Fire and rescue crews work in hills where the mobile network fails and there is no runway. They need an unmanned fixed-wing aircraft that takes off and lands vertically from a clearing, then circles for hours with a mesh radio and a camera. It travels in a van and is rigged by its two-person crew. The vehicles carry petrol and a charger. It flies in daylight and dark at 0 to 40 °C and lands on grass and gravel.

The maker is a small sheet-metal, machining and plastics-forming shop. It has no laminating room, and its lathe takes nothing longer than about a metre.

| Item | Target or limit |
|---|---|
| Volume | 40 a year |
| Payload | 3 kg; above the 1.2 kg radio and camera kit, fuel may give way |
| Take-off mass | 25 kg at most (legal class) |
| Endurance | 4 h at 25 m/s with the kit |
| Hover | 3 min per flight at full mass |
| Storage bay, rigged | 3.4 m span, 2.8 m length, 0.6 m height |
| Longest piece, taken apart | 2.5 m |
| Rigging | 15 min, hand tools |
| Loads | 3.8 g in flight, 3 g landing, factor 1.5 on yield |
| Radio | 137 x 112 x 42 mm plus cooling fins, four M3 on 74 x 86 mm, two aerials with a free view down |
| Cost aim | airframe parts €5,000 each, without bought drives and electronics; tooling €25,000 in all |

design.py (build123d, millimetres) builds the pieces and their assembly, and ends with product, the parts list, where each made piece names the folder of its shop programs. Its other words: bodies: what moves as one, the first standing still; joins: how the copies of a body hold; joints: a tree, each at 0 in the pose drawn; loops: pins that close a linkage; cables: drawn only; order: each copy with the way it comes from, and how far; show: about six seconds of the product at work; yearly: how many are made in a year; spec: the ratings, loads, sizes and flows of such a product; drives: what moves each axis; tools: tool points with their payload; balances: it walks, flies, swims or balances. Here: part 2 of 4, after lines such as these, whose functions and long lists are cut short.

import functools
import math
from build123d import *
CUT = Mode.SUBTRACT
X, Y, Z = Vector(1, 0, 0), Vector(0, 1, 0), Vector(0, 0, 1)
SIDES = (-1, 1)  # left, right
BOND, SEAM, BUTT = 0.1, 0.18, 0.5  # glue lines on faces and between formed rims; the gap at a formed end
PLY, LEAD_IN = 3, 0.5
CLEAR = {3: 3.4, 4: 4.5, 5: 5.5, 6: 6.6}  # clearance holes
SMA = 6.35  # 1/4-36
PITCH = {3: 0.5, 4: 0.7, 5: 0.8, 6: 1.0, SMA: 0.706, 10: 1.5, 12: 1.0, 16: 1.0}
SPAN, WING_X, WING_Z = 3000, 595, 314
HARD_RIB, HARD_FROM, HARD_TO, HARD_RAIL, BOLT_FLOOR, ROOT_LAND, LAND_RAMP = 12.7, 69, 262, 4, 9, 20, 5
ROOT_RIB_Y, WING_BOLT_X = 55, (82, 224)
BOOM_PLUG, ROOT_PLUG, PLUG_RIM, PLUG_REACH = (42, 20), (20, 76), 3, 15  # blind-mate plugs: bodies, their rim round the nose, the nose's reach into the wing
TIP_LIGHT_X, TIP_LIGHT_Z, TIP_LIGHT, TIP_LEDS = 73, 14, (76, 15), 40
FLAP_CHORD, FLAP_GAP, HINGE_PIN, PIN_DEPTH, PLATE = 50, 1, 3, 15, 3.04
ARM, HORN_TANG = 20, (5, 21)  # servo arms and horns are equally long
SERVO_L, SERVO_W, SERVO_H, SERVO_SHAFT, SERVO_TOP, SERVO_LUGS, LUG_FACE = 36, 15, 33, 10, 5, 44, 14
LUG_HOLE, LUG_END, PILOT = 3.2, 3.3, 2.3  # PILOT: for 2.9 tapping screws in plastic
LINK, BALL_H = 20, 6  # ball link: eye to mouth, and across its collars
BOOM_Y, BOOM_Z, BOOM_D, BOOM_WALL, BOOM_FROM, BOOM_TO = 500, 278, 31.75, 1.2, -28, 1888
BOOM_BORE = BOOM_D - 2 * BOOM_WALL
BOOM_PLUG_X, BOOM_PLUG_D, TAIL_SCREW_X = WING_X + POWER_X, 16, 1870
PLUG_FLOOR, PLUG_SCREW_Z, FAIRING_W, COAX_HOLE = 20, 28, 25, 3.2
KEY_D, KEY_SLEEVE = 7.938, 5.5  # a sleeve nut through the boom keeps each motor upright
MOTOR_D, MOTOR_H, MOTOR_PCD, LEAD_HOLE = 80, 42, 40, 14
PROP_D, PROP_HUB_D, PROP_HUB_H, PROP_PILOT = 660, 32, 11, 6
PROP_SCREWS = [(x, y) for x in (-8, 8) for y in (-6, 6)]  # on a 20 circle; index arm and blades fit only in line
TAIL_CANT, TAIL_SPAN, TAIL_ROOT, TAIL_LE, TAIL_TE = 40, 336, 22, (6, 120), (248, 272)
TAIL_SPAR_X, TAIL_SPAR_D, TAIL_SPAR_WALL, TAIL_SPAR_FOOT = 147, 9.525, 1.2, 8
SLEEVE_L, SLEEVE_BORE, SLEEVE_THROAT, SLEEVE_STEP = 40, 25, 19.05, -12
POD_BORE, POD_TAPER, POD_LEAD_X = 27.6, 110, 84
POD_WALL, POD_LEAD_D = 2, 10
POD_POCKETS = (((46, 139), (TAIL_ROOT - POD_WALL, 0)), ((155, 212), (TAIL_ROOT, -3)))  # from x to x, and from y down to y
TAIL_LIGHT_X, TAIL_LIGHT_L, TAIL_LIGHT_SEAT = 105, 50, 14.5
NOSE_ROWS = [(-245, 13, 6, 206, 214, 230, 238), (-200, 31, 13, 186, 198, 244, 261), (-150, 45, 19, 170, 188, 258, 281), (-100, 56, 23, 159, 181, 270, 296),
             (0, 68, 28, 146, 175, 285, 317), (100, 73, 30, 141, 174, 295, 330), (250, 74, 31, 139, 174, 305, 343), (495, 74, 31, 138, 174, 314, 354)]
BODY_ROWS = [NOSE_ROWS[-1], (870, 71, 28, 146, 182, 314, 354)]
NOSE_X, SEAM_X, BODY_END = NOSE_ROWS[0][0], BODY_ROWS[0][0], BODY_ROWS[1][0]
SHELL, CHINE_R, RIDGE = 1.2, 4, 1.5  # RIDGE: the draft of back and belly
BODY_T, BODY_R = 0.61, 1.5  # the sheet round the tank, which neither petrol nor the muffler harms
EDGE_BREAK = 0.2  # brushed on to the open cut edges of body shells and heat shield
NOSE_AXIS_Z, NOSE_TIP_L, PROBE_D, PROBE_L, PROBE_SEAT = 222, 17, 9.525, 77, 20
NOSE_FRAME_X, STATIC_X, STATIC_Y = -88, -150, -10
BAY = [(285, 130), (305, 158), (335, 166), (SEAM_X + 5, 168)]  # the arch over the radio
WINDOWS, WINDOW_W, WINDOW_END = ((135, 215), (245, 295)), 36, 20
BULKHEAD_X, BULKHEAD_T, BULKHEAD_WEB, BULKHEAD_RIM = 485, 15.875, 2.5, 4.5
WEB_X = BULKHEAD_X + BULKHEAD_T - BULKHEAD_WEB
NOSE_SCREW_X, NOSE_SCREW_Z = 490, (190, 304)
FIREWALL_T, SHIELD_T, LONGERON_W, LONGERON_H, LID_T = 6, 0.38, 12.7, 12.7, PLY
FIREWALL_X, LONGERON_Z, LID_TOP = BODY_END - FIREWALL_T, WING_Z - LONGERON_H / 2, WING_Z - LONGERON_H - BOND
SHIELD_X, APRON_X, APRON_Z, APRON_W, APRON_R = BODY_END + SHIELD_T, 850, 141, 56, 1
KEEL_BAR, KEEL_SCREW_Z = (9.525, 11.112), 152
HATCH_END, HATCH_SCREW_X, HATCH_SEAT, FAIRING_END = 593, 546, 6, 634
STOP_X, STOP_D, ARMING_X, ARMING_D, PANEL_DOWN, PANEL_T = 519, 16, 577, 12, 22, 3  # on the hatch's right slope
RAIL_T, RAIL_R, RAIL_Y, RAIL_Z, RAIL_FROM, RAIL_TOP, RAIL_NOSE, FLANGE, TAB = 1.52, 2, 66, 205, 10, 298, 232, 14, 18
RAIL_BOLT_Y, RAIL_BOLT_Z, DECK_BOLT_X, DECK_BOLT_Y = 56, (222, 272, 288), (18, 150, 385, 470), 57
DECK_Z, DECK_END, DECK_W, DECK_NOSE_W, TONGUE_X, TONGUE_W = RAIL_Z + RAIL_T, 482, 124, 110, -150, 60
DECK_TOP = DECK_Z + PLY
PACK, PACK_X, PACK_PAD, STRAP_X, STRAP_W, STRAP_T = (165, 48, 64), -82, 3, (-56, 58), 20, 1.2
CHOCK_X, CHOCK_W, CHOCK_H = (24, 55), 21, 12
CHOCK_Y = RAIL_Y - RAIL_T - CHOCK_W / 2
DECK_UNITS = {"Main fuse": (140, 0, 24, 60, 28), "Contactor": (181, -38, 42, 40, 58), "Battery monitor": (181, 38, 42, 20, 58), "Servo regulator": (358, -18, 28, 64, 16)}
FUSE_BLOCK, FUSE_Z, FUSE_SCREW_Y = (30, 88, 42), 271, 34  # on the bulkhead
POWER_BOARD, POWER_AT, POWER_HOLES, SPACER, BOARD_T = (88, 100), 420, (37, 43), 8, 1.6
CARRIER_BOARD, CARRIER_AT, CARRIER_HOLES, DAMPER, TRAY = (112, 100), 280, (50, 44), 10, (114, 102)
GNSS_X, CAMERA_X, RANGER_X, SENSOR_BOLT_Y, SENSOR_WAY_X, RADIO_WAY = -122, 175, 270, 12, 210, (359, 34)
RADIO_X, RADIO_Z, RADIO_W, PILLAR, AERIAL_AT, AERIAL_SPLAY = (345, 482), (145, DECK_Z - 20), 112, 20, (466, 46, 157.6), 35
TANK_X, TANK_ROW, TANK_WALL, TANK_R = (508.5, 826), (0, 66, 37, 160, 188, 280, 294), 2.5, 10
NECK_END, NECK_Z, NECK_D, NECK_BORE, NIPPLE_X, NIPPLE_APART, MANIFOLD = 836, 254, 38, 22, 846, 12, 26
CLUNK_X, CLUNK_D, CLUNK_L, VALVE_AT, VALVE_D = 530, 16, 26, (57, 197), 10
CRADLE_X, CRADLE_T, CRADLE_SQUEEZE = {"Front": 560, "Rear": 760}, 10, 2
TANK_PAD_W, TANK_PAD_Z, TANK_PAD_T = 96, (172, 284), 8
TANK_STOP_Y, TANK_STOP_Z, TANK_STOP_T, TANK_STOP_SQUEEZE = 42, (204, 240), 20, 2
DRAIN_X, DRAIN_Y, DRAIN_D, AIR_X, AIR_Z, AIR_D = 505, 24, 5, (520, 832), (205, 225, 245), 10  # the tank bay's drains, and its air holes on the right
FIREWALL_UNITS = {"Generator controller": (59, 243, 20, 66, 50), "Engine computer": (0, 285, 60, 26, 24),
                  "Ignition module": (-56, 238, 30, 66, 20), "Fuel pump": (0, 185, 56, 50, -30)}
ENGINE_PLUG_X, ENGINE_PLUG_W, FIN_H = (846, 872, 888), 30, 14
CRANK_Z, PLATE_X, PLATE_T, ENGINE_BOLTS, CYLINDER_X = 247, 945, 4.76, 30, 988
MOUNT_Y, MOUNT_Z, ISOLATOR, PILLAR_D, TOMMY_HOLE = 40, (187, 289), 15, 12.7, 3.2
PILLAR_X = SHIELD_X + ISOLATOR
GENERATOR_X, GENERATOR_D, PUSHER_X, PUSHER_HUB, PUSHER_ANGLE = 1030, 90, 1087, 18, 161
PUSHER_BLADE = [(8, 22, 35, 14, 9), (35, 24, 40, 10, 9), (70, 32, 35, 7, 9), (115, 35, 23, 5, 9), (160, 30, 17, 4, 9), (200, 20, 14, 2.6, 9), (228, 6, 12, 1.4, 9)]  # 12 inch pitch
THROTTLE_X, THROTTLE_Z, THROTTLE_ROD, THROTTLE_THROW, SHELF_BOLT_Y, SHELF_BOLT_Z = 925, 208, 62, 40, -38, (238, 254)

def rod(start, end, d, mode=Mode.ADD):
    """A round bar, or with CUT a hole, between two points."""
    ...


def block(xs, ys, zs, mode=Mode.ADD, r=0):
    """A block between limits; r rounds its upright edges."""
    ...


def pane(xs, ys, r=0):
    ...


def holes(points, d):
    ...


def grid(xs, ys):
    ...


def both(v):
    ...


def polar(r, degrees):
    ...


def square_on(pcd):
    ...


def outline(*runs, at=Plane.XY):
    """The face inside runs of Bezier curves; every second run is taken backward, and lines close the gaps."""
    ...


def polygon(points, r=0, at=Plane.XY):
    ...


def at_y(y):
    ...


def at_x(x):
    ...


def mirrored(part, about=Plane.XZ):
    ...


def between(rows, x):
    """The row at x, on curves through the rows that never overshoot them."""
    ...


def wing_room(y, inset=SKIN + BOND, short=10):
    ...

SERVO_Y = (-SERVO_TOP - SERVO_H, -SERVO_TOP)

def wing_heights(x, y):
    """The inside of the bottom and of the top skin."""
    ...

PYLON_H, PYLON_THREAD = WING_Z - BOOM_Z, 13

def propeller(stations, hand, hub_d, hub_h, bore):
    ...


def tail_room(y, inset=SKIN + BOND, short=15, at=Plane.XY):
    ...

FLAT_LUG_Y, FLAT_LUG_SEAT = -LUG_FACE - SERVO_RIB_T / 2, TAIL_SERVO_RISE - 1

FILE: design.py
def make_right_pod():
    """The boom's pointed end, with the root of the fin and a seat for the light.
    From the spar to the sleeve it is a closed box, which takes the fin's moment to the boom; the root rib is bonded on its roof."""
    down = Vector(0, *polar(1, 180 - TAIL_CANT))
    with BuildPart() as pod:
        revolve(outline([[(0, 0), (0, BOOM_D / 2)], [(0, BOOM_D / 2), (POD_TAPER, BOOM_D / 2)], [(POD_TAPER, BOOM_D / 2), (170, BOOM_D / 2), (TAIL_TE[0], 1.5)],
                         [(TAIL_TE[0], 1.5), (TAIL_TE[0], 0)]]), Axis.X)
        loft([tail_room(y, 0, 0.5, at_y(y)) for y in (0, TAIL_ROOT)], ruled=True)
        revolve(polygon([(0, 0), (0, POD_BORE / 2), (SLEEVE_L, POD_BORE / 2), (SLEEVE_L + 3, 12), (POD_TAPER + 5, 12), (POD_TAPER + 22, 0)]), Axis.X, mode=CUT)
        rod((TAIL_SPAR_X, -TAIL_SPAR_FOOT, 0), (TAIL_SPAR_X, TAIL_ROOT, 0), TAIL_SPAR_D + 0.3, CUT)
        for xs, (top, floor) in POD_POCKETS:
            extrude(at_y(top) * (tail_room(TAIL_ROOT, POD_WALL, 30) & pane(xs, both(20))), top - floor, dir=-Y, mode=CUT)
        rod((POD_LEAD_X, 0, 0), (POD_LEAD_X, TAIL_ROOT, 0), POD_LEAD_D, CUT)
        seat = Plane(X * TAIL_LIGHT_X + down * TAIL_LIGHT_SEAT, x_dir=X, z_dir=down)
        extrude(seat * pane(both(TAIL_LIGHT_L / 2 + 0.5), both(10)), 5, dir=down, mode=CUT)
        rod(X * TAIL_LIGHT_X, seat.origin, 6, CUT)
    return pod.part


def make_left_pod():
    return mirrored(make_right_pod(), Plane.XY)


SLEEVE_D = (BOOM_BORE - 0.4, POD_BORE - 0.2)


def make_tail_sleeve():
    """Bonded in the pod, it plugs into the boom and is locked by one M4 screw in its thick end"""
    with BuildPart() as sleeve:
        rod((-SLEEVE_L, 0, 0), (0, 0, 0), SLEEVE_D[0])
        rod((0, 0, 0), (SLEEVE_L, 0, 0), SLEEVE_D[1])
        chamfer([sleeve.edges().filter_by(GeomType.CIRCLE).sort_by(Axis.X)[k] for k in (0, -1)], 0.5)
        rod((-SLEEVE_L, 0, 0), (SLEEVE_STEP, 0, 0), SLEEVE_THROAT, CUT)
        rod((SLEEVE_STEP, 0, 0), (SLEEVE_L, 0, 0), SLEEVE_BORE, CUT)
        rod((TAIL_SCREW_X - BOOM_TO, 0, 0), (TAIL_SCREW_X - BOOM_TO, 0, BOOM_D), 4, CUT)
    return sleeve.part


# ---------------------------------------------------------------- fuselage

def corners(row, inset=0):
    """The right half of a row's octagon, from keel to ridge."""
    _, wide, flat, belly, low, high, back = row
    points = [Vector(p) for p in ((0, belly - RIDGE * flat / 30), (flat, belly), (wide, low), (wide, high), (flat, back), (0, back + RIDGE * flat / 30))]
    inward = [Z.cross(b - a).normalized() for a, b in zip(points, points[1:])]
    moves = [Z.cross(X) / inward[0].Y, *((m + n) / (1 + m.dot(n)) for m, n in zip(inward, inward[1:])), Z.cross(X) / inward[-1].Y]
    return [tuple(p + move * inset)[:2] for p, move in zip(points, moves)]


def facets(row, inset=0, top=None):
    """That half with its chines rounded; with top, it stops on the side at that height."""
    points = [Vector(p) for p in corners(row, inset)]
    if top:
        points[3:] = [Vector(points[2].X, top)]
    reach = min(CHINE_R, row[2] / 3)
    run, last = [], points[0]
    for a, b, c in zip(points, points[1:], points[2:]):
        start, end = b + (a - b).normalized() * reach, b + (c - b).normalized() * reach
        run += [[last, start], [start, b, end]]
        last = end
    return [[(p.X, p.Y) for p in curve] for curve in run + [[last, points[-1]]]]


def octagon(row, inset=0, top=None, at=Plane.XY):
    half = facets(row, inset, top)
    return outline(half, [[(-y, z) for y, z in curve] for curve in half], at=at)


def nose_wall(x):
    """The shell's wall as measured across the aircraft."""
    return SHELL * math.hypot(1, between(NOSE_ROWS, x + 1)[1] - between(NOSE_ROWS, x)[1])


def loft_stations(start, end):
    """Loft stations, closer toward the ends."""
    return [start + (end - start) * math.sin(math.radians(3 * k)) ** 2 for k in range(31)]


def bay_arch():
    return outline([BAY[:3], BAY[2:], [BAY[3], (BAY[3][0], BAY[0][1])]], at=at_y(0))


def window_cut(xs):
    """A belly window, as a side cutter leaves it."""
    belly = between(NOSE_ROWS, sum(xs) / 2)[3]
    return pane((xs[0] - 4, xs[1] + 4), (belly + 8 - 2 * WINDOW_END, belly + 8), WINDOW_END - 0.01)


@functools.cache
def make_right_nose_shell():
    with BuildPart() as shell:
        loft([outline(facets(between(NOSE_ROWS, x)), facets(between(NOSE_ROWS, x), nose_wall(x)), at=at_x(x)) for x in loft_stations(NOSE_X, SEAM_X)])
        split(bisect_by=at_y(SEAM / 2), keep=Keep.BOTTOM)
        extrude(bay_arch(), 100, both=True, mode=CUT)
        for xs in WINDOWS:
            extrude(at_y(0) * window_cut(xs), WINDOW_W / 2, both=True, mode=CUT)
        for z in NOSE_SCREW_Z:
            rod((NOSE_SCREW_X, 0, z), (NOSE_SCREW_X, 100, z), CLEAR[3], CUT)
    return shell.part


STATIC_WAY = Vector(between(NOSE_ROWS, STATIC_X + 1)[3] - between(NOSE_ROWS, STATIC_X)[3], -RIDGE / 30, -1).normalized()
STATIC_AT = Vector(STATIC_X, STATIC_Y, corners(between(NOSE_ROWS, STATIC_X))[0][1] - STATIC_Y * RIDGE / 30)


def make_left_nose_shell():
    with BuildPart() as shell:
        add(make_right_nose_shell().mirror(Plane.XZ))
        rod(STATIC_AT + STATIC_WAY * 5, STATIC_AT - STATIC_WAY * 5, 5.2, CUT)
    return shell.part


def body_line(x, inset=SHELL):
    """The inside of a body shell, from its keel to its top."""
    keel, flat, chine = corners(between(BODY_ROWS, x), inset)[:3]
    return [(SEAM / 2, keel[1]), flat, chine, (chine[0], WING_Z - BUTT)]


def body_section(x):
    inner, outer = body_line(x), body_line(x, SHELL - BODY_T)
    with BuildSketch() as section:
        Polygon(*outer, *inner[::-1], align=None)
        for line, r in ((inner, BODY_R), (outer, BODY_R + BODY_T)):
            fillet([v for v in section.vertices() if any(math.dist((v.X, v.Y), bend) < 0.01 for bend in line[1:3])], r)
    return at_x(x) * section.face()


BODY_ENDS = SEAM_X + BUTT, BODY_END - BUTT


def body_shell():
    with BuildPart() as shell:
        loft([body_section(x) for x in BODY_ENDS], ruled=True)
        rims = [*shell.faces().filter_by(Plane.YZ), shell.faces().sort_by(Axis.Z)[-1]]  # ends and top; the keel is a bonded seam
        fillet([e for rim in rims for e in rim.edges() if e.length > BODY_T + EDGE_BREAK], EDGE_BREAK)
        rod((DRAIN_X, DRAIN_Y, 0), (DRAIN_X, DRAIN_Y, CRANK_Z), DRAIN_D, CUT)
    return shell.part


VENT_Z, VENT_D = NECK_Z + NIPPLE_APART / 2, 8
AIR_HOLES = [*((x, z, AIR_D) for x, z in grid(AIR_X, AIR_Z)), (NIPPLE_X, VENT_Z, VENT_D)]  # the last takes the grommet of the tank's vent hose


def make_right_body_shell():
    with BuildPart() as shell:
        add(body_shell())
        for x, z, d in AIR_HOLES:
            rod((x, 0, z), (x, 100, z), d, CUT)
        sides = shell.faces().sort_by(SortBy.AREA)[-2:]
        fillet([e for side in sides for rim in side.inner_wires() if rim.length > math.pi * (AIR_D + VENT_D) / 2 for e in rim.edges()], EDGE_BREAK)
    return shell.part


def make_left_body_shell():
    return mirrored(body_shell())


def body_inside(x):
    return between(BODY_ROWS, x)[1] - SHELL - BOND


def make_nose_tip():
    """The probe's sleeve, bonded between the nose shells."""
    plug = NOSE_X + 12
    with BuildPart() as tip:
        loft([octagon(between(NOSE_ROWS, x), nose_wall(x) + 0.2, at=at_x(x)) for x in (NOSE_X - 0.3, plug)], ruled=True)
        extrude(tip.faces().sort_by(Axis.X)[-1], 2)
        small = (0, 6.5, 3, NOSE_AXIS_Z - 6.5, NOSE_AXIS_Z - 3, NOSE_AXIS_Z + 3, NOSE_AXIS_Z + 6.5)
        loft([octagon(small, at=at_x(NOSE_X - NOSE_TIP_L)), *(octagon(NOSE_ROWS[0], at=at_x(NOSE_X - d)) for d in (1.5, 0.3))], ruled=True)
        rod((NOSE_X - NOSE_TIP_L, 0, NOSE_AXIS_Z), (NOSE_X - NOSE_TIP_L + PROBE_SEAT, 0, NOSE_AXIS_Z), PROBE_D + 0.2, CUT)
        rod((NOSE_X, 0, NOSE_AXIS_Z), (plug + 2, 0, NOSE_AXIS_Z), 7, CUT)
    return tip.part


PROBE_NOSE, PROBE_MOUTH, PROBE_BORE, PROBE_DEPTH, NIPPLE_L = 2.5, 2.5, 6, 69, 8
PROBE_END = NOSE_X - NOSE_TIP_L + PROBE_SEAT


def make_probe():
    """A pitot tube; a hose nipple is bonded in its bore."""
    with BuildPart() as probe:
        rod((0, 0, -PROBE_SEAT), (0, 0, PROBE_L), PROBE_D)
        fillet(probe.edges().filter_by(GeomType.CIRCLE).sort_by(Axis.Z)[-1], PROBE_NOSE)
        rod((0, 0, -PROBE_SEAT), (0, 0, PROBE_DEPTH - PROBE_SEAT), PROBE_BORE, CUT)
        Hole(PROBE_MOUTH / 2)
    return probe.part


def make_nose_frame():
    """The deck's tongue lies on its two ledges, and its sides stop the packs"""
    row = between(NOSE_ROWS, NOSE_FRAME_X)
    with BuildPart() as frame:
        with BuildSketch():
            add(octagon(row, nose_wall(NOSE_FRAME_X) + BOND))
            add(octagon(row, 14) & (pane(both(100), (DECK_Z - 0.2, 400)) + pane(both(TONGUE_W / 2 - 10), (0, DECK_Z))), mode=CUT)
        extrude(amount=PLY)
    return frame.part


LONGERON_ENDS = grid(both(ROOT_RIB_Y), [LONGERON_Z])
RAIL_BOLTS = grid(both(RAIL_BOLT_Y), RAIL_BOLT_Z)
BULKHEAD_WINDOW = both(40), (303, 332)  # above the lid: the tank bay has no opening to the nose
FUSE_SCREWS = grid(both(FUSE_SCREW_Y), [FUSE_Z])
BULKHEAD_HOLES = {CLEAR[4]: LONGERON_ENDS + RAIL_BOLTS, CLEAR[3]: FUSE_SCREWS}


def bulkhead_outline(inset=0):
    row = between(NOSE_ROWS, BULKHEAD_X)
    half = corners((*row[:3], row[3] + 0.2, row[4] + 0.4, *row[5:]), SHELL + 2 * BOND + inset)[1:-1]
    return polygon(half + [(-y, z) for y, z in half[::-1]], 12 - inset)


def make_bulkhead():
    """The nose slides over its front and the body is bonded on its back; z runs aft"""
    with BuildPart() as frame:
        extrude(bulkhead_outline(), BULKHEAD_T, dir=Z)
        extrude(bulkhead_outline(BULKHEAD_RIM), BULKHEAD_T - BULKHEAD_WEB, dir=Z, mode=CUT)
        with BuildSketch():
            add(pane(*BULKHEAD_WINDOW, 8))
            for d, points in BULKHEAD_HOLES.items():
                with Locations(*points):
                    Circle(d / 2)
        extrude(amount=BULKHEAD_T, mode=CUT)
        for z in NOSE_SCREW_Z:  # M3
            rod((-100, z, NOSE_SCREW_X - BULKHEAD_X), (100, z, NOSE_SCREW_X - BULKHEAD_X), 3, CUT)
    return frame.part


def unit_screws(u, v, along, across):
    """A unit's two M3, near the ends of its longer side."""
    return [(u + d, v) for d in both(along / 2 - 6)] if along > across else [(u, v + d) for d in both(across / 2 - 6)]


ISOLATORS, FIREWALL_SCREWS = grid(both(MOUNT_Y), MOUNT_Z), [*LONGERON_ENDS, (0, KEEL_SCREW_Z)]
UNIT_SCREWS = {name: unit_screws(*sizes[:4]) for name, sizes in {**FIREWALL_UNITS, **DECK_UNITS}.items()}
FIREWALL_UNIT_SCREWS, DECK_UNIT_SCREWS = ([at for name in units for at in UNIT_SCREWS[name]] for units in (FIREWALL_UNITS, DECK_UNITS))
GROMMETS, GROMMET_D = grid(both(12), [197]), 13  # the pump's leads and its pressure hose
APRON_BEND = APRON_R + SHIELD_T


def firewall_plan():
    with BuildSketch() as plan:
        add(octagon(BODY_ROWS[1], SHELL + BOND, WING_Z - 0.2))
        add(pane(both(ENGINE_PLUG_W / 2 + 0.3), (LID_TOP - 0.2, WING_Z)), mode=CUT)
        holes(ISOLATORS, CLEAR[5])
        holes(FIREWALL_SCREWS, CLEAR[4])
        holes(FIREWALL_UNIT_SCREWS, CLEAR[3])
        holes(GROMMETS, GROMMET_D)
        holes([VALVE_AT], VALVE_D + 0.3)
    return plan.sketch


def make_firewall():
    """Three screws hold it: it comes off with the engine and its units, and the tank slides out after it"""
    with BuildPart() as wall:
        extrude(firewall_plan(), FIREWALL_T, dir=Z)
    return wall.part


def shield_plan():
    with BuildSketch() as plan:
        add([firewall_plan(), pane(both(APRON_W / 2), (APRON_Z + APRON_BEND, KEEL_SCREW_Z - 3))])
    return plan.sketch


def make_heat_shield():
    """Its apron reaches forward between muffler and belly, with air on both sides"""
    with BuildPart() as shield:
        extrude(shield_plan(), SHIELD_T, dir=Z)
        section = angle_section((SHIELD_T, APRON_Z), (-1, 1), SHIELD_X - APRON_X, SHIELD_T, APRON_R)
        extrude(Plane((0, 0, 0), x_dir=Z, z_dir=-X) * section, APRON_W / 2, both=True)
        back, underside = shield.faces().sort_by(Axis.Z)[-1], shield.faces().sort_by(Axis.Y)[0]
        bend = shield.faces().filter_by(GeomType.CYLINDER).sort_by(Axis.Y)[0]
        outside = [e for face in (back, bend, underside) for e in face.outer_wire().edges()]
        fillet([e for e in outside if outside.count(e) == 1], EDGE_BREAK)
    return shield.part


LONGERON_X, LONGERON_THREAD = (BULKHEAD_X + BULKHEAD_T, FIREWALL_X), 16
LONGERON_TAPS = [(HATCH_SCREW_X, 4), *((WING_X + x, 6) for x in WING_BOLT_X)]


def make_longeron():  # the wing's four M6 go into the pair
    with BuildPart() as bar:
        block(LONGERON_X, both(LONGERON_W / 2), both(LONGERON_H / 2))
        for x, d in LONGERON_TAPS:
            rod((x, 0, -LONGERON_H), (x, 0, LONGERON_H), d, CUT)
        for x, way in zip(LONGERON_X, (1, -1)):
            rod((x, 0, 0), (x + way * LONGERON_THREAD, 0, 0), 4, CUT)
    return bar.part


def make_lid():
    """It shuts the tank bay under the longerons and ties them to the body shells; the cables run above it"""
    ends = LONGERON_X[0] + BOND, LONGERON_X[1] - BOND
    with BuildPart() as lid:
        extrude(polygon([(x, side * body_inside(x)) for side in SIDES for x in ends[::-side]]), LID_T, dir=Z)
    return lid.part


def keel_line(x):
    return corners(between(BODY_ROWS, x), SHELL + BOND)[0][1] + RIDGE * KEEL_BAR[0] / 60 + KEEL_BAR[1] / 2


KEEL_RISE = math.degrees(math.atan((keel_line(BODY_END) - keel_line(SEAM_X)) / (BODY_END - SEAM_X)))
KEEL_L = (LONGERON_X[1] - LONGERON_X[0] - BOND) / math.cos(math.radians(KEEL_RISE))
KEEL_PLACE = Pos(FIREWALL_X, 0, keel_line(FIREWALL_X)) * Rot(0, -KEEL_RISE, 0)
KEEL_TAP = [Plane(KEEL_PLACE).to_local_coords(Vector(FIREWALL_X - depth, 0, KEEL_SCREW_Z)) for depth in (0, LONGERON_THREAD)]


def make_keel_bar():
    """Bonded over the body shells' seam, from the bulkhead to the firewall, whose lowest screw it takes"""
    half, lean = KEEL_BAR[1] / 2, math.tan(math.radians(KEEL_RISE))
    with BuildPart() as bar:
        extrude(polygon([(x + lean * z, z) for x, z in ((-KEEL_L, -half), (0, -half), (0, half), (-KEEL_L, half))], at=at_y(0)), KEEL_BAR[0] / 2, both=True)
        rod(*KEEL_TAP, 4, CUT)  # M4
    return bar.part


def roof(inset=0):
    """The part of the fuselage's section above the wing's underside."""
    return (octagon(BODY_ROWS[0], inset) & pane(both(100), (WING_Z + BOND, 400))).face()


SLOPE_FOOT, SLOPE_TOP = (Vector(0, *point) for point in corners(BODY_ROWS[0])[3:5])
SLOPE_OUT = (SLOPE_TOP - SLOPE_FOOT).cross(X).normalized()
STOP_AT, ARMING_AT = (SLOPE_TOP + (SLOPE_FOOT - SLOPE_TOP).normalized() * PANEL_DOWN + X * x for x in (STOP_X, ARMING_X))


def make_hatch():
    with BuildPart() as hatch:
        extrude(at_x(SEAM_X + 0.5) * roof(), HATCH_END - SEAM_X - 1, dir=X)
        with BuildPart(mode=Mode.PRIVATE) as room:
            extrude(at_x(SEAM_X) * roof(SHELL), HATCH_END - SEAM_X - 0.5 - SHELL, dir=X)
            for y in both(ROOT_RIB_Y):
                extrude(polygon([(HATCH_SCREW_X + 24, y + math.copysign(19, y)), (HATCH_SCREW_X + 4, y - math.copysign(6.5, y)), (HATCH_SCREW_X - 7, y - math.copysign(6.5, y)),
                                 (HATCH_SCREW_X - 7, y + math.copysign(19, y))], at=Plane.XY.offset(WING_Z)), 50, dir=Z, mode=CUT)
        add(room.part, mode=CUT)
        for at, d in ((STOP_AT, STOP_D), (ARMING_AT, ARMING_D)):
            rod(at - SLOPE_OUT * SHELL / 2, at - SLOPE_OUT * PANEL_T, d + 8)
            rod(at + SLOPE_OUT, at - SLOPE_OUT * PANEL_T, d + 0.3, CUT)
        for y in both(ROOT_RIB_Y):
            rod((HATCH_SCREW_X, y, WING_Z), (HATCH_SCREW_X, y, 400), CLEAR[4], CUT)
            rod((HATCH_SCREW_X, y, WING_Z + HATCH_SEAT), (HATCH_SCREW_X, y, 400), 8.5, CUT)
    return hatch.part


def make_wing_fairing():
    """It carries the fuselage's back on to the wing's nose."""
    with BuildPart() as fairing:
        extrude(at_x(HATCH_END) * roof(), FAIRING_END - HATCH_END, dir=X)
        for ease in (0, BUTT):
            extrude(Pos(WING_X - ease, 0, WING_Z - ease) * (at_y(0) * wing_room(0, -2 * BOND)), 100, both=True, mode=CUT)
        block((WING_X + 16, 700), both(100), (WING_Z, WING_Z + 14), CUT)
    return fairing.part


RAIL_BEND = RAIL_R + RAIL_T
RAIL_TAB_Z = (RAIL_Z + 9, RAIL_TOP)


def rail_top(x):
    return min(RAIL_NOSE + (RAIL_TOP - RAIL_NOSE) * (x - RAIL_FROM) / (DECK_END - 50 - RAIL_FROM), RAIL_TOP)


RAIL_HOLES = [(x, (RAIL_Z + rail_top(x)) / 2 + 1, rail_top(x) - RAIL_Z - 24) for x in (105, 145, 190, 240, 297, 362, 438)]


def rail_web():
    with BuildSketch() as web:
        Polygon((RAIL_FROM, RAIL_Z + RAIL_BEND), (DECK_END, RAIL_Z + RAIL_BEND), (DECK_END + 6, RAIL_TAB_Z[0]), (WEB_X - RAIL_BEND, RAIL_TAB_Z[0]),
                (WEB_X - RAIL_BEND, RAIL_TOP), (DECK_END - 50, RAIL_TOP), (RAIL_FROM, RAIL_NOSE), align=None)
        for x, z, d in RAIL_HOLES:
            holes([(x, z)], round(d))
    return web.sketch


def angle_section(corner, way, reach, t=RAIL_T, r=RAIL_R):
    """A bend and the flange beyond it. corner: the outside one; way: (along the flange, along the web)."""
    (u, v), (a, b), bend = corner, way, r + t
    with BuildSketch() as section:
        add(pane((u + a * bend, u + a * reach), (v, v + b * t)))
        with BuildSketch(mode=Mode.PRIVATE) as ring:
            with Locations((u + a * bend, v + b * bend)):
                Circle(bend)
                Circle(r, mode=CUT)
            add(pane((u, u + a * bend), (v, v + b * bend)), mode=Mode.INTERSECT)
        add(ring.sketch)
    return section.sketch


def make_right_rail():
    """A side frame of the payload bay, with a flange for the deck and a tab for the bulkhead"""
    with BuildPart() as rail:
        extrude(at_y(RAIL_Y) * rail_web(), RAIL_T, dir=-Y)
        extrude(at_x(RAIL_FROM) * angle_section((RAIL_Y, RAIL_Z), (-1, 1), FLANGE), DECK_END - RAIL_FROM, dir=X)
        extrude(Plane((0, 0, RAIL_TAB_Z[0]), x_dir=Y, z_dir=-Z) * angle_section((RAIL_Y, WEB_X), (-1, -1), TAB), RAIL_TAB_Z[1] - RAIL_TAB_Z[0], dir=Z)
        for z in RAIL_BOLT_Z:
            rod((WEB_X - 5, RAIL_BOLT_Y, z), (WEB_X, RAIL_BOLT_Y, z), CLEAR[4], CUT)
        for x in DECK_BOLT_X:
            rod((x, DECK_BOLT_Y, RAIL_Z), (x, DECK_BOLT_Y, DECK_Z), CLEAR[3], CUT)
    return rail.part


def make_left_rail():
    return mirrored(make_right_rail())


POWER_POSTS = grid([POWER_AT + d for d in both(POWER_HOLES[0])], both(POWER_HOLES[1]))
CARRIER_POSTS = grid([CARRIER_AT + d for d in both(CARRIER_HOLES[0])], both(CARRIER_HOLES[1]))
DECK_BOLTS = grid(DECK_BOLT_X, both(DECK_BOLT_Y))

SENSOR_BOLTS = grid((CAMERA_X, RANGER_X), both(SENSOR_BOLT_Y))
GNSS_BOLTS = grid([GNSS_X], both(SENSOR_BOLT_Y))


def make_deck():
    front = NOSE_FRAME_X + PLY + 1
    half = [(TONGUE_X, TONGUE_W / 2 - 14), (TONGUE_X + 14, TONGUE_W / 2), (front, TONGUE_W / 2), (front, DECK_NOSE_W / 2), (0, DECK_W / 2), (DECK_END, DECK_W / 2)]
    with BuildPart() as deck:
        with BuildSketch():
            add(polygon([(x, -y) for x, y in half] + half[::-1], 4))
            holes(DECK_BOLTS + POWER_POSTS + CARRIER_POSTS + SENSOR_BOLTS + GNSS_BOLTS + DECK_UNIT_SCREWS, CLEAR[3])
            holes([(GNSS_X, 0)], 10)
            holes([RADIO_WAY], 18)
            for x, y in grid(STRAP_X, both(PACK[1] + 1.5)):
                add(pane((x - 1, x + STRAP_W + 1), (y - 1.5, y + 1.5), 1), mode=CUT)
            add(pane([SENSOR_WAY_X + d for d in both(6)], both(38), 5), mode=CUT)
            add([pane(xs, both(w), 8) for xs, w in (((90, 122), 30), ((300, 336), 30), ((395, 470), 30))], mode=CUT)
        extrude(amount=PLY)
    return deck.part


def make_battery_pad():
    with BuildPart() as pad:
        with BuildSketch():
            add(pane((PACK_X, PACK_X + PACK[0]), both(CHOCK_Y - CHOCK_W / 2 - 0.5), 4))
        extrude(amount=PACK_PAD)
    return pad.part


def make_battery_chock():
    """Foam that is squeezed between the packs and a rail"""
    with BuildPart() as chock:
        block(CHOCK_X, both(CHOCK_W / 2), (0, CHOCK_H), r=2)
    return chock.part


def make_avionics_tray():
    with BuildPart() as tray:
        with BuildSketch():
            add(pane([CARRIER_AT + d for d in both(TRAY[0] / 2)], both(TRAY[1] / 2), 6))
            holes(CARRIER_POSTS, CLEAR[3])
            add(pane([CARRIER_AT + d for d in both(40)], both(34), 8), mode=CUT)
        extrude(amount=PLY)
    return tray.part


def board(size, posts):
    with BuildPart() as laminate:
        with BuildSketch():
            RectangleRounded(*size, 3)
            holes(grid(both(posts[0]), both(posts[1])), 3.2)
        extrude(amount=BOARD_T)
    return laminate.part


def make_power_board():
    return board(POWER_BOARD, POWER_HOLES)


def make_carrier_board():
    return board(CARRIER_BOARD, CARRIER_HOLES)


def tank_section(inset=0):
    half = corners(TANK_ROW, inset)
    half[4] = (TANK_ROW[1] - 14 - inset * 0.4, half[4][1])
    return half[:-1] + [(0, half[-1][1])] + [(-y, z) for y, z in half[-2:0:-1]]


def tank_body(inset=0):
    with BuildPart() as body:
        extrude(polygon(tank_section(inset)[1:5] + tank_section(inset)[6:], 14 - inset, at_x(TANK_X[0] + inset)), TANK_X[1] - TANK_X[0] - 2 * inset, dir=X)
        fillet(body.edges().group_by(Axis.X)[0] + body.edges().group_by(Axis.X)[-1], TANK_R - inset)
        rod((TANK_X[1] - TANK_R, 0, NECK_Z), (NECK_END - inset, 0, NECK_Z), NECK_D - 2 * inset)
        foot, lip = body.edges().filter_by(lambda e: e.is_closed and e.length > 50).sort_by(Axis.X)
        fillet(lip, 4 - inset)
        fillet(foot, 4 + inset)
    return body.part


def make_tank():
    """4.5 litres and an air space, centred on the centre of gravity; its one opening takes the stopper"""
    with BuildPart() as tank:
        add(tank_body())
        add(tank_body(TANK_WALL), mode=CUT)
        rod((TANK_X[1] - TANK_R, 0, NECK_Z), (NECK_END, 0, NECK_Z), NECK_BORE, CUT)
    return tank.part


def make_tank_cradle(which):
    """A foam half ring that is bonded in a body shell and squeezed by the tank"""
    row = between(BODY_ROWS, CRADLE_X[which] + CRADLE_T)
    with BuildPart() as cradle:
        with BuildSketch():
            add(octagon(row, SHELL + BOND, LID_TOP - LID_T - BOND))
            add(polygon(tank_section(CRADLE_SQUEEZE)[1:5] + tank_section(CRADLE_SQUEEZE)[6:], 14 - CRADLE_SQUEEZE), mode=CUT)
            add(pane((8, 100), (0, 400)), mode=Mode.INTERSECT)
            add(pane((0, ROOT_RIB_Y - 20), (CRANK_Z, 400)), mode=CUT)
        extrude(amount=CRADLE_T)
    return cradle.part


def make_tank_pad():
    """Firm foam on the bulkhead that takes the tank's whole front, and keeps it 5 off the screw heads"""
    with BuildPart() as pad:
        with BuildSketch():
            add(pane(both(TANK_PAD_W / 2), TANK_PAD_Z, 14))
            holes(FUSE_SCREWS, 9)
        extrude(amount=TANK_PAD_T)
    return pad.part


def make_tank_stop():
    """A foam block on the firewall that presses the tank against its pad"""
    with BuildPart() as stop:
        block((TANK_X[1] - TANK_STOP_SQUEEZE, FIREWALL_X), TANK_STOP_Z, both(TANK_STOP_T / 2))
    return stop.part


# ---------------------------------------------------------------- engine mount

ENGINE_SCREWS = grid(both(ENGINE_BOLTS), [CRANK_Z + d for d in both(ENGINE_BOLTS)])
PILLAR_L, PILLAR_THREAD = PLATE_X - PILLAR_X, 14


def make_engine_plate():
    """The engine's face: four M5 on a 60 square."""
    with BuildPart() as plate:
        with BuildSketch():
            add(pane(both(MOUNT_Y + 9), (MOUNT_Z[0] - 9, MOUNT_Z[1] + 9), 9))
            add(pane(both(23), (196, 278), 8), mode=CUT)
            holes(ISOLATORS + ENGINE_SCREWS, CLEAR[5])
            holes(grid([SHELF_BOLT_Y], SHELF_BOLT_Z), 4)
        extrude(amount=PLATE_T)
    return plate.part


def make_engine_pillar():
    with BuildPart() as pillar:
        rod((0, 0, 0), (0, 0, PILLAR_L), PILLAR_D)
        chamfer(pillar.edges().filter_by(GeomType.CIRCLE), 0.5)
        rod((0, 0, 0), (0, 0, PILLAR_THREAD + 4), 5, CUT)
        rod((0, 0, PILLAR_L), (0, 0, PILLAR_L - PILLAR_THREAD - 4), 5, CUT)
        rod((0, -PILLAR_D, PILLAR_L / 2), (0, PILLAR_D, PILLAR_L / 2), TOMMY_HOLE, CUT)  # a pin holds it while it is tightened
    return pillar.part


SHELF_Z, SHELF_TAB_Y, SHELF_TOP, SHELF_RELIEF = THROTTLE_Z + LUG_FACE, (-47, -25), 262, 3.5
SHELF_BEND = 2 * PLATE
THROTTLE_SERVO_X = (THROTTLE_X - SERVO_SHAFT, THROTTLE_X - SERVO_SHAFT + SERVO_L)
THROTTLE_LUG_X = [sum(THROTTLE_SERVO_X) / 2 + d for d in both(SERVO_LUGS / 2)]


def shelf_plan():
    outer, front, back = -THROTTLE_ROD - 12, THROTTLE_LUG_X[0] - 5, THROTTLE_LUG_X[1] + 5
    heel, (left, right) = PLATE_X - SHELF_BEND, SHELF_TAB_Y
    with BuildSketch() as plan:
        Polygon((front, outer), (back, outer), (back, left - SHELF_RELIEF), (heel, left - SHELF_RELIEF), (heel, right), (front + 20, right), (front, left), align=None)
        with Locations((heel, left - SHELF_RELIEF / 2)):
            SlotOverall(3 * SHELF_RELIEF, SHELF_RELIEF, mode=CUT)
        add(pane((THROTTLE_SERVO_X[0] - 0.3, THROTTLE_SERVO_X[1] + 0.3), [-THROTTLE_ROD + d for d in both(SERVO_W / 2 + 0.3)]), mode=CUT)
        holes(grid(THROTTLE_LUG_X, [-THROTTLE_ROD]), CLEAR[3])
    return plan.sketch


def make_servo_shelf():
    """Stiff enough to ring well above twice the engine's top speed."""
    with BuildPart() as shelf:
        extrude(Pos(0, 0, SHELF_Z) * shelf_plan(), PLATE, dir=Z)
        tab = angle_section((SHELF_Z, PLATE_X), (1, -1), SHELF_TOP - SHELF_Z, PLATE, PLATE)
        extrude(Plane((0, SHELF_TAB_Y[0], 0), x_dir=Z, z_dir=Y) * tab, SHELF_TAB_Y[1] - SHELF_TAB_Y[0], dir=Y)
        for z in SHELF_BOLT_Z:
            rod((PLATE_X - PLATE, SHELF_BOLT_Y, z), (PLATE_X, SHELF_BOLT_Y, z), CLEAR[4], CUT)
    return shelf.part


# ---------------------------------------------------------------- standard parts

HEADS = {"ISO4762": {3: (5.5, 3), 4: (7, 4), 5: (8.5, 5), 6: (10, 6)}, "ISO7380": {3: (5.7, 1.65), 4: (7.6, 2.2), 5: (9.5, 2.75)},
         "TAPPING": {2.9: (5.6, 2.4)}}
NUTS = {3: (5.5, 4), 4: (7, 5), 5: (8, 6.2), 10: (16, 11.4)}
WASHERS = {3: (3.2, 7, 0.5), 4: (4.3, 9, 0.8), 5: (5.3, 10, 1)}


def hexagon(flats, z0, z1, mode=Mode.ADD):
    extrude(polygon([polar(flats / math.sqrt(3), 60 * k) for k in range(6)], at=Plane.XY.offset(z0)), z1 - z0, dir=Z, mode=mode)


@functools.cache
def make_standard(name):
    """A screw, nut, washer, O-ring, dowel, magnet or threaded rod by its standard's name."""
    kind, size = name.split()
    d, *length = map(float, size.lstrip("M").split("x"))
    with BuildPart() as part:
        if kind in HEADS:
            across, high = HEADS[kind][d]
            rod((0, 0, 0), (0, 0, high), across)
            fillet(part.edges().filter_by(GeomType.CIRCLE).sort_by(Axis.Z)[-1], 0.1 * d if kind == "ISO4762" else 0.8 * high)
            hexagon(d * (0.8 if kind == "ISO4762" else 0.55), 0.45 * high, high, CUT)
            rod((0, 0, 0), (0, 0, -length[0]), d)
        elif kind == "ISO10511":
            hexagon(NUTS[d][0], 0, 0.65 * NUTS[d][1])
            rod((0, 0, 0), (0, 0, NUTS[d][1]), 0.92 * NUTS[d][0])
            Hole(d / 2)
        elif kind == "ISO4032":
            hexagon(NUTS[d][0], 0, 0.8 * d)
            Hole(d / 2)
        elif kind == "ISO7089":
            rod((0, 0, 0), (0, 0, WASHERS[d][2]), WASHERS[d][1])
            Hole(WASHERS[d][0] / 2)
        elif kind == "ORING":
            Torus((d + length[0]) / 2, length[0] / 2)
        else:
            rod((0, 0, 0), (0, 0, length[0] * (-1 if kind in ("ROD", "ISO4026") else 1)), d)
    return part.part


def tapped(d, start, end, male=False):
    return {"male": male, "d": d, "pitch": PITCH[d], "from": list(start), "to": list(end)}


def tap_holes(threads):
    for t in threads:
        rod(t["from"], t["to"], t["d"], Mode.ADD if t["male"] else CUT)


def spacer_threads(length, stud):
    return [tapped(3, (0, 0, length), (0, 0, length - 7)), tapped(3, (0, 0, 0), (0, 0, -stud), True)] if stud else [tapped(3, (0, 0, length), (0, 0, 0))]


def make_spacer(length, stud):
    with BuildPart() as spacer:
        hexagon(5.5, 0, length)
        tap_holes(spacer_threads(length, stud))
    return spacer.part


def make_panel_nut(d, flats):
    with BuildPart() as nut:
        hexagon(flats, 0, 3)
        Hole(d / 2)
    return nut.part


KEY_L = BOOM_D - 0.25
KEY_THREADS = [tapped(4, (0, 0, -KEY_L), (0, 0, 12 - KEY_L))]


def make_key_sleeve():
    """A sleeve nut with a button head, just shorter than the boom is wide."""
    with BuildPart() as sleeve:
        add(make_standard(STANDARD["Key screw"]))
        rod((0, 0, 0), (0, 0, -KEY_L), KEY_SLEEVE)
        tap_holes(KEY_THREADS)
    return sleeve.part


DAMPER_THREADS = [tapped(3, (0, 0, 0), (0, 0, 5)), tapped(3, (0, 0, DAMPER), (0, 0, DAMPER + 6), True)]
ISOLATOR_THREADS = [tapped(5, (0, 0, 0), (0, 0, -15), True), tapped(5, (0, 0, ISOLATOR), (0, 0, ISOLATOR + 10), True)]


def make_bobbin(size, threads):
    with BuildPart() as bobbin:
        rod((0, 0, 0), (0, 0, size), size)
        tap_holes(threads)
    return bobbin.part


# ---------------------------------------------------------------- bought units

STATOR_THREADS = [tapped(4, (x, y, 0), (x, y, 8)) for x, y in square_on(MOTOR_PCD)]
BELL_THREADS = [tapped(3, (x, y, MOTOR_H), (x, y, MOTOR_H - 9.5)) for x, y in PROP_SCREWS]


def make_motor_stator():
    with BuildPart() as stator:
        rod((0, 0, 0), (0, 0, 9), MOTOR_D - 3)
        rod((0, 0, 9), (0, 0, 32), 28)
        rod((0, 0, 13), (0, 0, 31), MOTOR_D - 10)
        rod((0, 0, 6), (0, 0, 32), 10.1, CUT)
        tap_holes(STATOR_THREADS)
    return stator.part


def make_motor_bell():
    with BuildPart() as bell:
        rod((0, 0, 10), (0, 0, MOTOR_H), MOTOR_D)
        chamfer(bell.edges().filter_by(GeomType.CIRCLE).sort_by(Axis.Z)[-1], 2)
        rod((0, 0, 10), (0, 0, MOTOR_H - 4), MOTOR_D - 9, CUT)
        with PolarLocations(26, 8):
            Hole(7)
        rod((0, 0, 32.1), (0, 0, MOTOR_H), 28)
        rod((0, 0, 7), (0, 0, MOTOR_H), 10)
        rod((0, 0, MOTOR_H), (0, 0, MOTOR_H + PROP_HUB_H + 2 * PLATE), PROP_PILOT)
        tap_holes(BELL_THREADS)
    return bell.part


def make_box(xs, ys, zs, r=2, threads=()):
    with BuildPart() as box:
        block(xs, ys, zs, r=r)
        tap_holes(threads)
    return box.part


def make_servo_case(flat=False):
    """z is the output shaft, which ends in the arm's plane at z = 0. Flat lugs are screwed from the side."""
    middle = SERVO_L / 2 - SERVO_SHAFT
    lugs = [middle + d for d in both(SERVO_LUGS / 2 + LUG_END)]
    with BuildPart() as case:
        block((-SERVO_SHAFT, SERVO_L - SERVO_SHAFT), both(SERVO_W / 2), SERVO_Y, r=1.5)
        if flat:
            extrude(at_y(0) * pane(lugs, [FLAT_LUG_Y + d for d in both(LUG_END)], 1.5), 1, both=True)
        else:
            block(lugs, both(4.5), (-LUG_FACE, 2 - LUG_FACE), r=1.5)
        for x in (middle + d for d in both(SERVO_LUGS / 2)):
            rod(*(((x, -1, FLAT_LUG_Y), (x, 1, FLAT_LUG_Y)) if flat else ((x, 0, -LUG_FACE), (x, 0, 0))), LUG_HOLE, CUT)
        rod((0, 0, -SERVO_TOP), (0, 0, -SERVO_TOP - 10), 6.1, CUT)
    return case.part


ARM_THREADS = [tapped(3, (ARM, 0, PLATE / 2), (ARM, 0, -PLATE / 2))]


def crank_arm():
    extrude(polygon([(0, -4.5), (ARM, -3.6), (ARM, 3.6), (0, 4.5)]), PLATE / 2, both=True)
    rod((0, 0, -PLATE / 2), (0, 0, PLATE / 2), 9.2)
    rod((ARM, 0, -PLATE / 2), (ARM, 0, PLATE / 2), 7.4)
    tap_holes(ARM_THREADS)


def make_servo_arm():
    with BuildPart() as arm:
        crank_arm()
        rod((0, 0, 0), (0, 0, -SERVO_TOP - 9.9), 6)
    return arm.part


LINK_THREADS = [tapped(3, (LINK, 0, 0), (LINK - 10, 0, 0))]


def make_link_socket():
    with BuildPart() as link:
        Cylinder(4.6, 3)
        block((3, 9), both(2.2), both(1.5))
        rod((8, 0, 0), (LINK, 0, 0), 5.2)
        Sphere(3.05, mode=CUT)
        tap_holes(LINK_THREADS)
    return link.part


def make_link_ball():
    with BuildPart() as ball:
        Sphere(3)
        Cylinder(2.2, BALL_H)
        Hole(1.55)
    return ball.part


def make_round(*steps):
    """A round unit along z: (diameter, from, to) for each step; a negative diameter is a bore."""
    with BuildPart() as unit:
        for d, start, end in steps:
            rod((0, 0, start), (0, 0, end), abs(d), Mode.ADD if d > 0 else CUT)
    return unit.part


# The blind-mate plugs have latching crimp contacts, and their noses float 1 each way in their bodies
BOOM_PLUG_THREADS = [tapped(3, (0, y, PLUG_SCREW_Z - PYLON_H), (0, y / 2, PLUG_SCREW_Z - PYLON_H)) for y in both(BOOM_PLUG[1] / 2)]


def blind_plug(size, floor):
    """z runs from the wing's underside."""
    with BuildPart() as plug:
        block(*(both(v / 2) for v in size), (floor, -0.5), r=2)
        block(*(both(v / 2 - PLUG_RIM) for v in size), (-0.5, PLUG_REACH), r=2)
        chamfer(plug.edges().group_by(Axis.Z)[-1], 1.5)
    return plug.part


def make_boom_plug():
    """Its rubber boot lines the boom's cable hole."""
    with BuildPart() as plug:
        add(blind_plug(BOOM_PLUG, PLUG_FLOOR - PYLON_H))
        rod((0, 0, PLUG_FLOOR - PYLON_H), (0, 0, -PYLON_H - 6), BOOM_PLUG_D - 0.1)
        tap_holes(BOOM_PLUG_THREADS)
    return plug.part


def make_root_plug():
    return blind_plug(ROOT_PLUG, LID_TOP + BOND - WING_Z)


def make_blind_socket(size, x, width):
    """It is bonded to the front of the hard ribs."""
    half = HARD_FROM - BOND - x
    floor = round(wing_heights(x - half, 0)[0] + 0.2, 1)
    with BuildPart() as socket:
        block(both(half), both(width / 2), (floor, 28), r=2)
        block(*(both(v / 2 - PLUG_RIM + 0.05) for v in size), (floor, PLUG_REACH + 0.1), CUT, 2)
        chamfer(socket.faces().sort_by(Axis.Z)[0].inner_wires()[0].edges(), 1)
    return socket.part


def make_tip_light():
    """A frame with two LEDs in it; z points outward."""
    with BuildPart() as light:
        block(*(both(v / 2) for v in TIP_LIGHT), (-10.5, 0.5), r=5)
        block(*(both(v / 2 - 2) for v in TIP_LIGHT), (-2, 0.5), CUT, 3)
        with Locations(*((x, 0, -3) for x in both(TIP_LEDS / 2))):
            Sphere(4.5)
    return light.part


def make_tail_light():
    with BuildPart() as light:
        with BuildSketch():
            SlotOverall(TAIL_LIGHT_L, 12)
        extrude(amount=5)
        fillet(light.edges().group_by(Axis.Z)[-1], 3)
        with Locations((0, 0, 5)):
            Sphere(4.5)
    return light.part


def make_aerial():
    """Gooseneck, filter and stub; its SMA end enters the radio."""
    with BuildPart() as aerial:
        rod((0, 0, -6), (0, 0, 80), SMA)
        rod((0, 0, 0), (0, 0, 14), 9)
        rod((0, 0, 80), (0, 0, 122), 24)
        rod((0, 0, 122), (0, 0, 156), 16)
        fillet([e for e in aerial.edges().filter_by(GeomType.CIRCLE) if e.radius > 11 or e.center().Z > 155], 3)
    return aerial.part


AERIALS = [(Vector(AERIAL_AT[0], s * AERIAL_AT[1], AERIAL_AT[2]), Vector(0, *polar(1, s * AERIAL_SPLAY - 90))) for s in SIDES]
RADIO_THREADS = [*(tapped(3, (x, y, RADIO_Z[1]), (x, y, RADIO_Z[1] - 7)) for x, y in POWER_POSTS), *(tapped(SMA, at, at - way * 7) for at, way in AERIALS)]


def make_radio():
    slope, (_, y, z) = math.tan(math.radians(AERIAL_SPLAY)), AERIAL_AT
    half = [(y - (z - RADIO_Z[0]) / slope, RADIO_Z[0]), (RADIO_W / 2, z + (RADIO_W / 2 - y) * slope), (RADIO_W / 2, RADIO_Z[1])]
    with BuildPart() as radio:
        extrude(polygon(half + [(-y, z) for y, z in half[::-1]], at=at_x(RADIO_X[0])), RADIO_X[1] - RADIO_X[0], dir=X)
        for k in range(-3, 4):
            extrude(polygon([(RADIO_X[0] + 25, RADIO_Z[0]), (RADIO_X[0] + 65, RADIO_Z[0] - 18), (RADIO_X[1] - 6, RADIO_Z[0] - 18), (RADIO_X[1], RADIO_Z[0])], at=at_y(8 * k)), 1.2, both=True)
        tap_holes(RADIO_THREADS)
    return radio.part


SENSOR_THREADS = [tapped(3, (0, y, 0), (0, y, -7)) for y in both(SENSOR_BOLT_Y)]
GNSS_THREADS = [tapped(3, (0, y, 0), (0, y, 7)) for y in both(SENSOR_BOLT_Y)]


def make_sensor(length, lenses, d):
    """It hangs under the deck and looks down through a belly window."""
    with BuildPart() as sensor:
        block(both(length / 2), both(20), (0, -58), r=4)
        for x in lenses:
            rod((x, 0, -58), (x, 0, -62), d)
        tap_holes(SENSOR_THREADS)
    return sensor.part


def make_gnss():
    with BuildPart() as puck:
        rod((0, 0, 0), (0, 0, 15), 46)
        fillet(puck.edges().filter_by(GeomType.CIRCLE).sort_by(Axis.Z)[-1], 5)
        tap_holes(GNSS_THREADS)
    return puck.part


def make_autopilot():
    with BuildPart() as cube:
        block(both(19), both(19), (0, 22))
        chamfer(cube.edges().filter_by(Axis.Z), 5)
    return cube.part


def make_strap():
    inner = both(PACK[1] + 0.3), (DECK_Z, DECK_TOP + PACK_PAD + PACK[2])
    with BuildPart() as strap:
        with BuildSketch(Plane.YZ):
            add(pane(both(inner[0][1] + STRAP_T), (inner[1][0] - STRAP_T, inner[1][1] + STRAP_T), STRAP_T + 0.1))
            add(pane(*inner), mode=CUT)
        extrude(amount=STRAP_W)
    return strap.part


def make_edge_trim():
    """It lines the bulkhead's window, where the leads and the looms pass"""
    window = pane(*BULKHEAD_WINDOW, 8)
    with BuildPart() as trim:
        extrude(offset(window, -BOND, mode=Mode.PRIVATE), BULKHEAD_WEB + 1, dir=Z)
        extrude(offset(window, 1.5, mode=Mode.PRIVATE), 1, dir=-Z)
        extrude(offset(window, -1.2, mode=Mode.PRIVATE), 5, both=True, mode=CUT)
    return trim.part


FUSE_THREADS = [tapped(3, (0, y, 0), (-7, y, 0)) for y in both(FUSE_SCREW_Y)]


def unit_face(name):
    """The face of the firewall that a unit stands on, and the way into the unit."""
    return (SHIELD_X, 1) if FIREWALL_UNITS[name][4] > 0 else (FIREWALL_X, -1)


def unit_threads(name):
    if name in DECK_UNITS:
        return [tapped(3, (x, y, DECK_TOP), (x, y, DECK_TOP + 7)) for x, y in UNIT_SCREWS[name]]
    x, way = unit_face(name)
    return [tapped(3, (x, y, z), (x + 7 * way, y, z)) for y, z in UNIT_SCREWS[name]]


def make_deck_unit(name):
    x, y, long, wide, high = DECK_UNITS[name]
    return make_box((x - long / 2, x + long / 2), (y - wide / 2, y + wide / 2), (DECK_TOP, DECK_TOP + high), 3, unit_threads(name))


def make_firewall_unit(name):
    (y, z, wide, high, deep), x = FIREWALL_UNITS[name], unit_face(name)[0]
    return make_box((x, x + deep), (y - wide / 2, y + wide / 2), (z - high / 2, z + high / 2), 1, unit_threads(name))


def make_generator_controller():
    """Its fins stand in the air that passes the fuselage's right side."""
    y, z, wide, high, deep = FIREWALL_UNITS["Generator controller"]
    with BuildPart() as unit:
        add(make_firewall_unit("Generator controller"))
        for k in range(-4, 5):
            block((SHIELD_X + 2, SHIELD_X + deep - 2), (y + wide / 2, y + wide / 2 + FIN_H), [z + k * high / 9 + d for d in both(0.6)])
    return unit.part


NIPPLE_D, BARB_D, FUEL_BORE = 3.6, 4.2, 2.6  # for 3 mm hose
PUMP_TOP = FIREWALL_UNITS["Fuel pump"][1] + FIREWALL_UNITS["Fuel pump"][3] / 2
FEED_Y, RETURN_Y = both(NIPPLE_APART / 2)
FILL_Z, NIPPLE_END = NECK_Z - NIPPLE_APART / 2, MANIFOLD / 2 + NIPPLE_L


def nipple(foot, way):
    rod(foot, Vector(foot) + way * NIPPLE_L, NIPPLE_D)
    add(Solid.make_cone(BARB_D / 2, NIPPLE_D / 2, 3, Plane(Vector(foot) + way * (NIPPLE_L - 3), z_dir=way)))


def make_fuel_pump():
    with BuildPart() as pump:
        add(make_firewall_unit("Fuel pump"))
        for y in (FEED_Y, RETURN_Y):
            nipple((NIPPLE_X, y, PUMP_TOP), Z)
    return pump.part


def make_tank_stopper():
    """A screw swells its rubber behind the tank's wall."""
    with BuildPart() as stopper:
        for d, start, end in ((NECK_BORE + 1.2, -10, 0), (NECK_BORE + 3, -8, -3), (NECK_D - 6, 0, 4)):
            rod((NECK_END + start, 0, NECK_Z), (NECK_END + end, 0, NECK_Z), d)
        block((NECK_END + 4, NIPPLE_X + 5), both(MANIFOLD / 2), [NECK_Z + d for d in both(MANIFOLD / 2)])
        for y in (FEED_Y, RETURN_Y):
            nipple((NIPPLE_X, y, NECK_Z - MANIFOLD / 2), -Z)
        for z in (FILL_Z, VENT_Z):
            nipple((NIPPLE_X, MANIFOLD / 2, z), Y)
        nipple((NECK_END - 10, FEED_Y, NECK_Z), -X)
        rod((NECK_END - 10 - NIPPLE_L, FEED_Y, NECK_Z), (NIPPLE_X + 2, FEED_Y, NECK_Z), FUEL_BORE + 0.4, CUT)
        rod((NIPPLE_X, FEED_Y, NECK_Z), (NIPPLE_X, FEED_Y, NECK_Z - NIPPLE_END), FUEL_BORE, CUT)
    return stopper.part


def make_engine_connector(plug):
    """The socket lies on the lid and reaches through the firewall's notch."""
    back, face, end = ENGINE_PLUG_X
    body, nose = ((both(ENGINE_PLUG_W / 2 - rim), (LID_TOP + BOND + rim, WING_Z - 0.7 - rim)) for rim in (0, 2))
    with BuildPart() as half:
        block((face, end) if plug else (back, face), *body)
        block((face - 10, face), *nose, Mode.ADD if plug else CUT)
    return half.part


CASE_X = PLATE_X + PLATE_T
CASE_THREADS = [tapped(5, (CASE_X, y, z), (CASE_X + 9, y, z)) for y, z in ENGINE_SCREWS]
CRANK_THREADS = [tapped(10, (PUSHER_X + PUSHER_HUB, 0, CRANK_Z), (PUSHER_X + PUSHER_HUB + 20, 0, CRANK_Z), True)]
CYLINDER_Z = (128, 208)


def along_crank(d, start, end, mode=Mode.ADD):
    rod((start, 0, CRANK_Z), (end, 0, CRANK_Z), d, mode)


def make_engine_case():
    """Crankcase, finned cylinder and throttle body."""
    with BuildPart() as case:
        for y, z in ENGINE_SCREWS:
            rod((CASE_X, y, z), (CASE_X + 9, y, z), 12)
            rod((CASE_X + 4.5, 0, CRANK_Z), (CASE_X + 4.5, y, z), 8)
        along_crank(62, CASE_X, CYLINDER_X + 24)
        along_crank(36, CYLINDER_X, GENERATOR_X + 36)
        along_crank(30, THROTTLE_X - 18, CASE_X)
        rod((THROTTLE_X + 10, 0, CRANK_Z), (THROTTLE_X + 10, 0, CRANK_Z + 28), 13)  # injector
        rod((THROTTLE_X, 0, CRANK_Z), (THROTTLE_X, 0, THROTTLE_Z + 4), 12)
        rod((CYLINDER_X, 0, CYLINDER_Z[0]), (CYLINDER_X, 0, CRANK_Z), 46)
        for z in range(*CYLINDER_Z, 7):
            block((CYLINDER_X - 32, CYLINDER_X + 32), both(34), (z, z + 2), r=16)
        block((CYLINDER_X - 34, CYLINDER_X), both(16), (CYLINDER_Z[0] + 20, CYLINDER_Z[0] + 42))  # exhaust port
        along_crank(15.1, CYLINDER_X - 10, GENERATOR_X + 36, CUT)
        along_crank(18, THROTTLE_X - 18, THROTTLE_X + 18, CUT)
        rod((THROTTLE_X, 0, THROTTLE_Z), (THROTTLE_X, 0, CRANK_Z + 12), 5.1, CUT)
        tap_holes(CASE_THREADS)
    return case.part


def make_crankshaft():
    with BuildPart() as crank:
        along_crank(15, CYLINDER_X - 9.9, GENERATOR_X + 40)
        along_crank(10, GENERATOR_X, PUSHER_X + PUSHER_HUB)
        tap_holes(CRANK_THREADS)
    return crank.part


def make_throttle():
    """Lever, spindle and butterfly."""
    with BuildPart() as throttle:
        crank_arm()
        rod((0, 0, 0), (0, 0, THROTTLE_Z - CRANK_Z - 11.9), 5)
        rod(Vector(*polar(0.5, 40), THROTTLE_Z - CRANK_Z), Vector(*polar(0.5, 220), THROTTLE_Z - CRANK_Z), 17.6)
    return throttle.part


def make_muffler():
    port = CYLINDER_X - 34
    with BuildPart() as muffler:
        loft([at_x(x) * pane(both(w), zs, 12) for x, w, zs in ((858, 26, (102, 130)), (port - 8, 42, (104, 174)))], ruled=True)
        block((port - 8, port), both(16), (CYLINDER_Z[0] + 20, CYLINDER_Z[0] + 42))
        rod((925, 25, 115), (945, 32, 90), 14)  # outlet
        rod((933, 27.8, 105), (945, 32, 90), 11, CUT)
    return muffler.part


def make_plug_cap():
    with BuildPart() as cap:
        rod((CYLINDER_X, 0, CYLINDER_Z[0]), (CYLINDER_X, 0, 88), 24)
        fillet(cap.edges().filter_by(GeomType.CIRCLE).sort_by(Axis.Z)[0], 8)
        rod((CYLINDER_X, 0, 100), (CYLINDER_X - 30, 0, 94), 15)
    return cap.part


def make_air_filter():
    with BuildPart() as air:
        along_crank(42, THROTTLE_X - 38, THROTTLE_X - 18)
        fillet(air.edges().filter_by(GeomType.CIRCLE), 4)
    return air.part


def make_generator_stator():
    with BuildPart() as stator:
        along_crank(GENERATOR_D - 4, GENERATOR_X, GENERATOR_X + 8)
        along_crank(GENERATOR_D - 12, GENERATOR_X + 8, GENERATOR_X + 34)
        along_crank(36, GENERATOR_X, GENERATOR_X + 34, CUT)
    return stator.part


def make_generator_rotor():
    """Magnet bell and propeller driver in one; its taper and key on the crank are the engine maker's"""
    with BuildPart() as rotor:
        along_crank(GENERATOR_D, GENERATOR_X + 10, GENERATOR_X + 45)
        chamfer(rotor.edges().filter_by(GeomType.CIRCLE).sort_by(Axis.X)[-1], 3)
        along_crank(GENERATOR_D - 11, GENERATOR_X + 10, GENERATOR_X + 40, CUT)
        for k in range(6):
            y, z = polar(30, 60 * k)
            rod((GENERATOR_X, y, CRANK_Z + z), (PUSHER_X, y, CRANK_Z + z), 14, CUT)
        along_crank(40, GENERATOR_X + 40, PUSHER_X)
        along_crank(10, GENERATOR_X, PUSHER_X, CUT)
    return rotor.part


def make_pusher():
    """Left-handed; it pulls along its z, which is turned toward the nose."""
    return propeller(PUSHER_BLADE, -1, 42, PUSHER_HUB, 10.1)
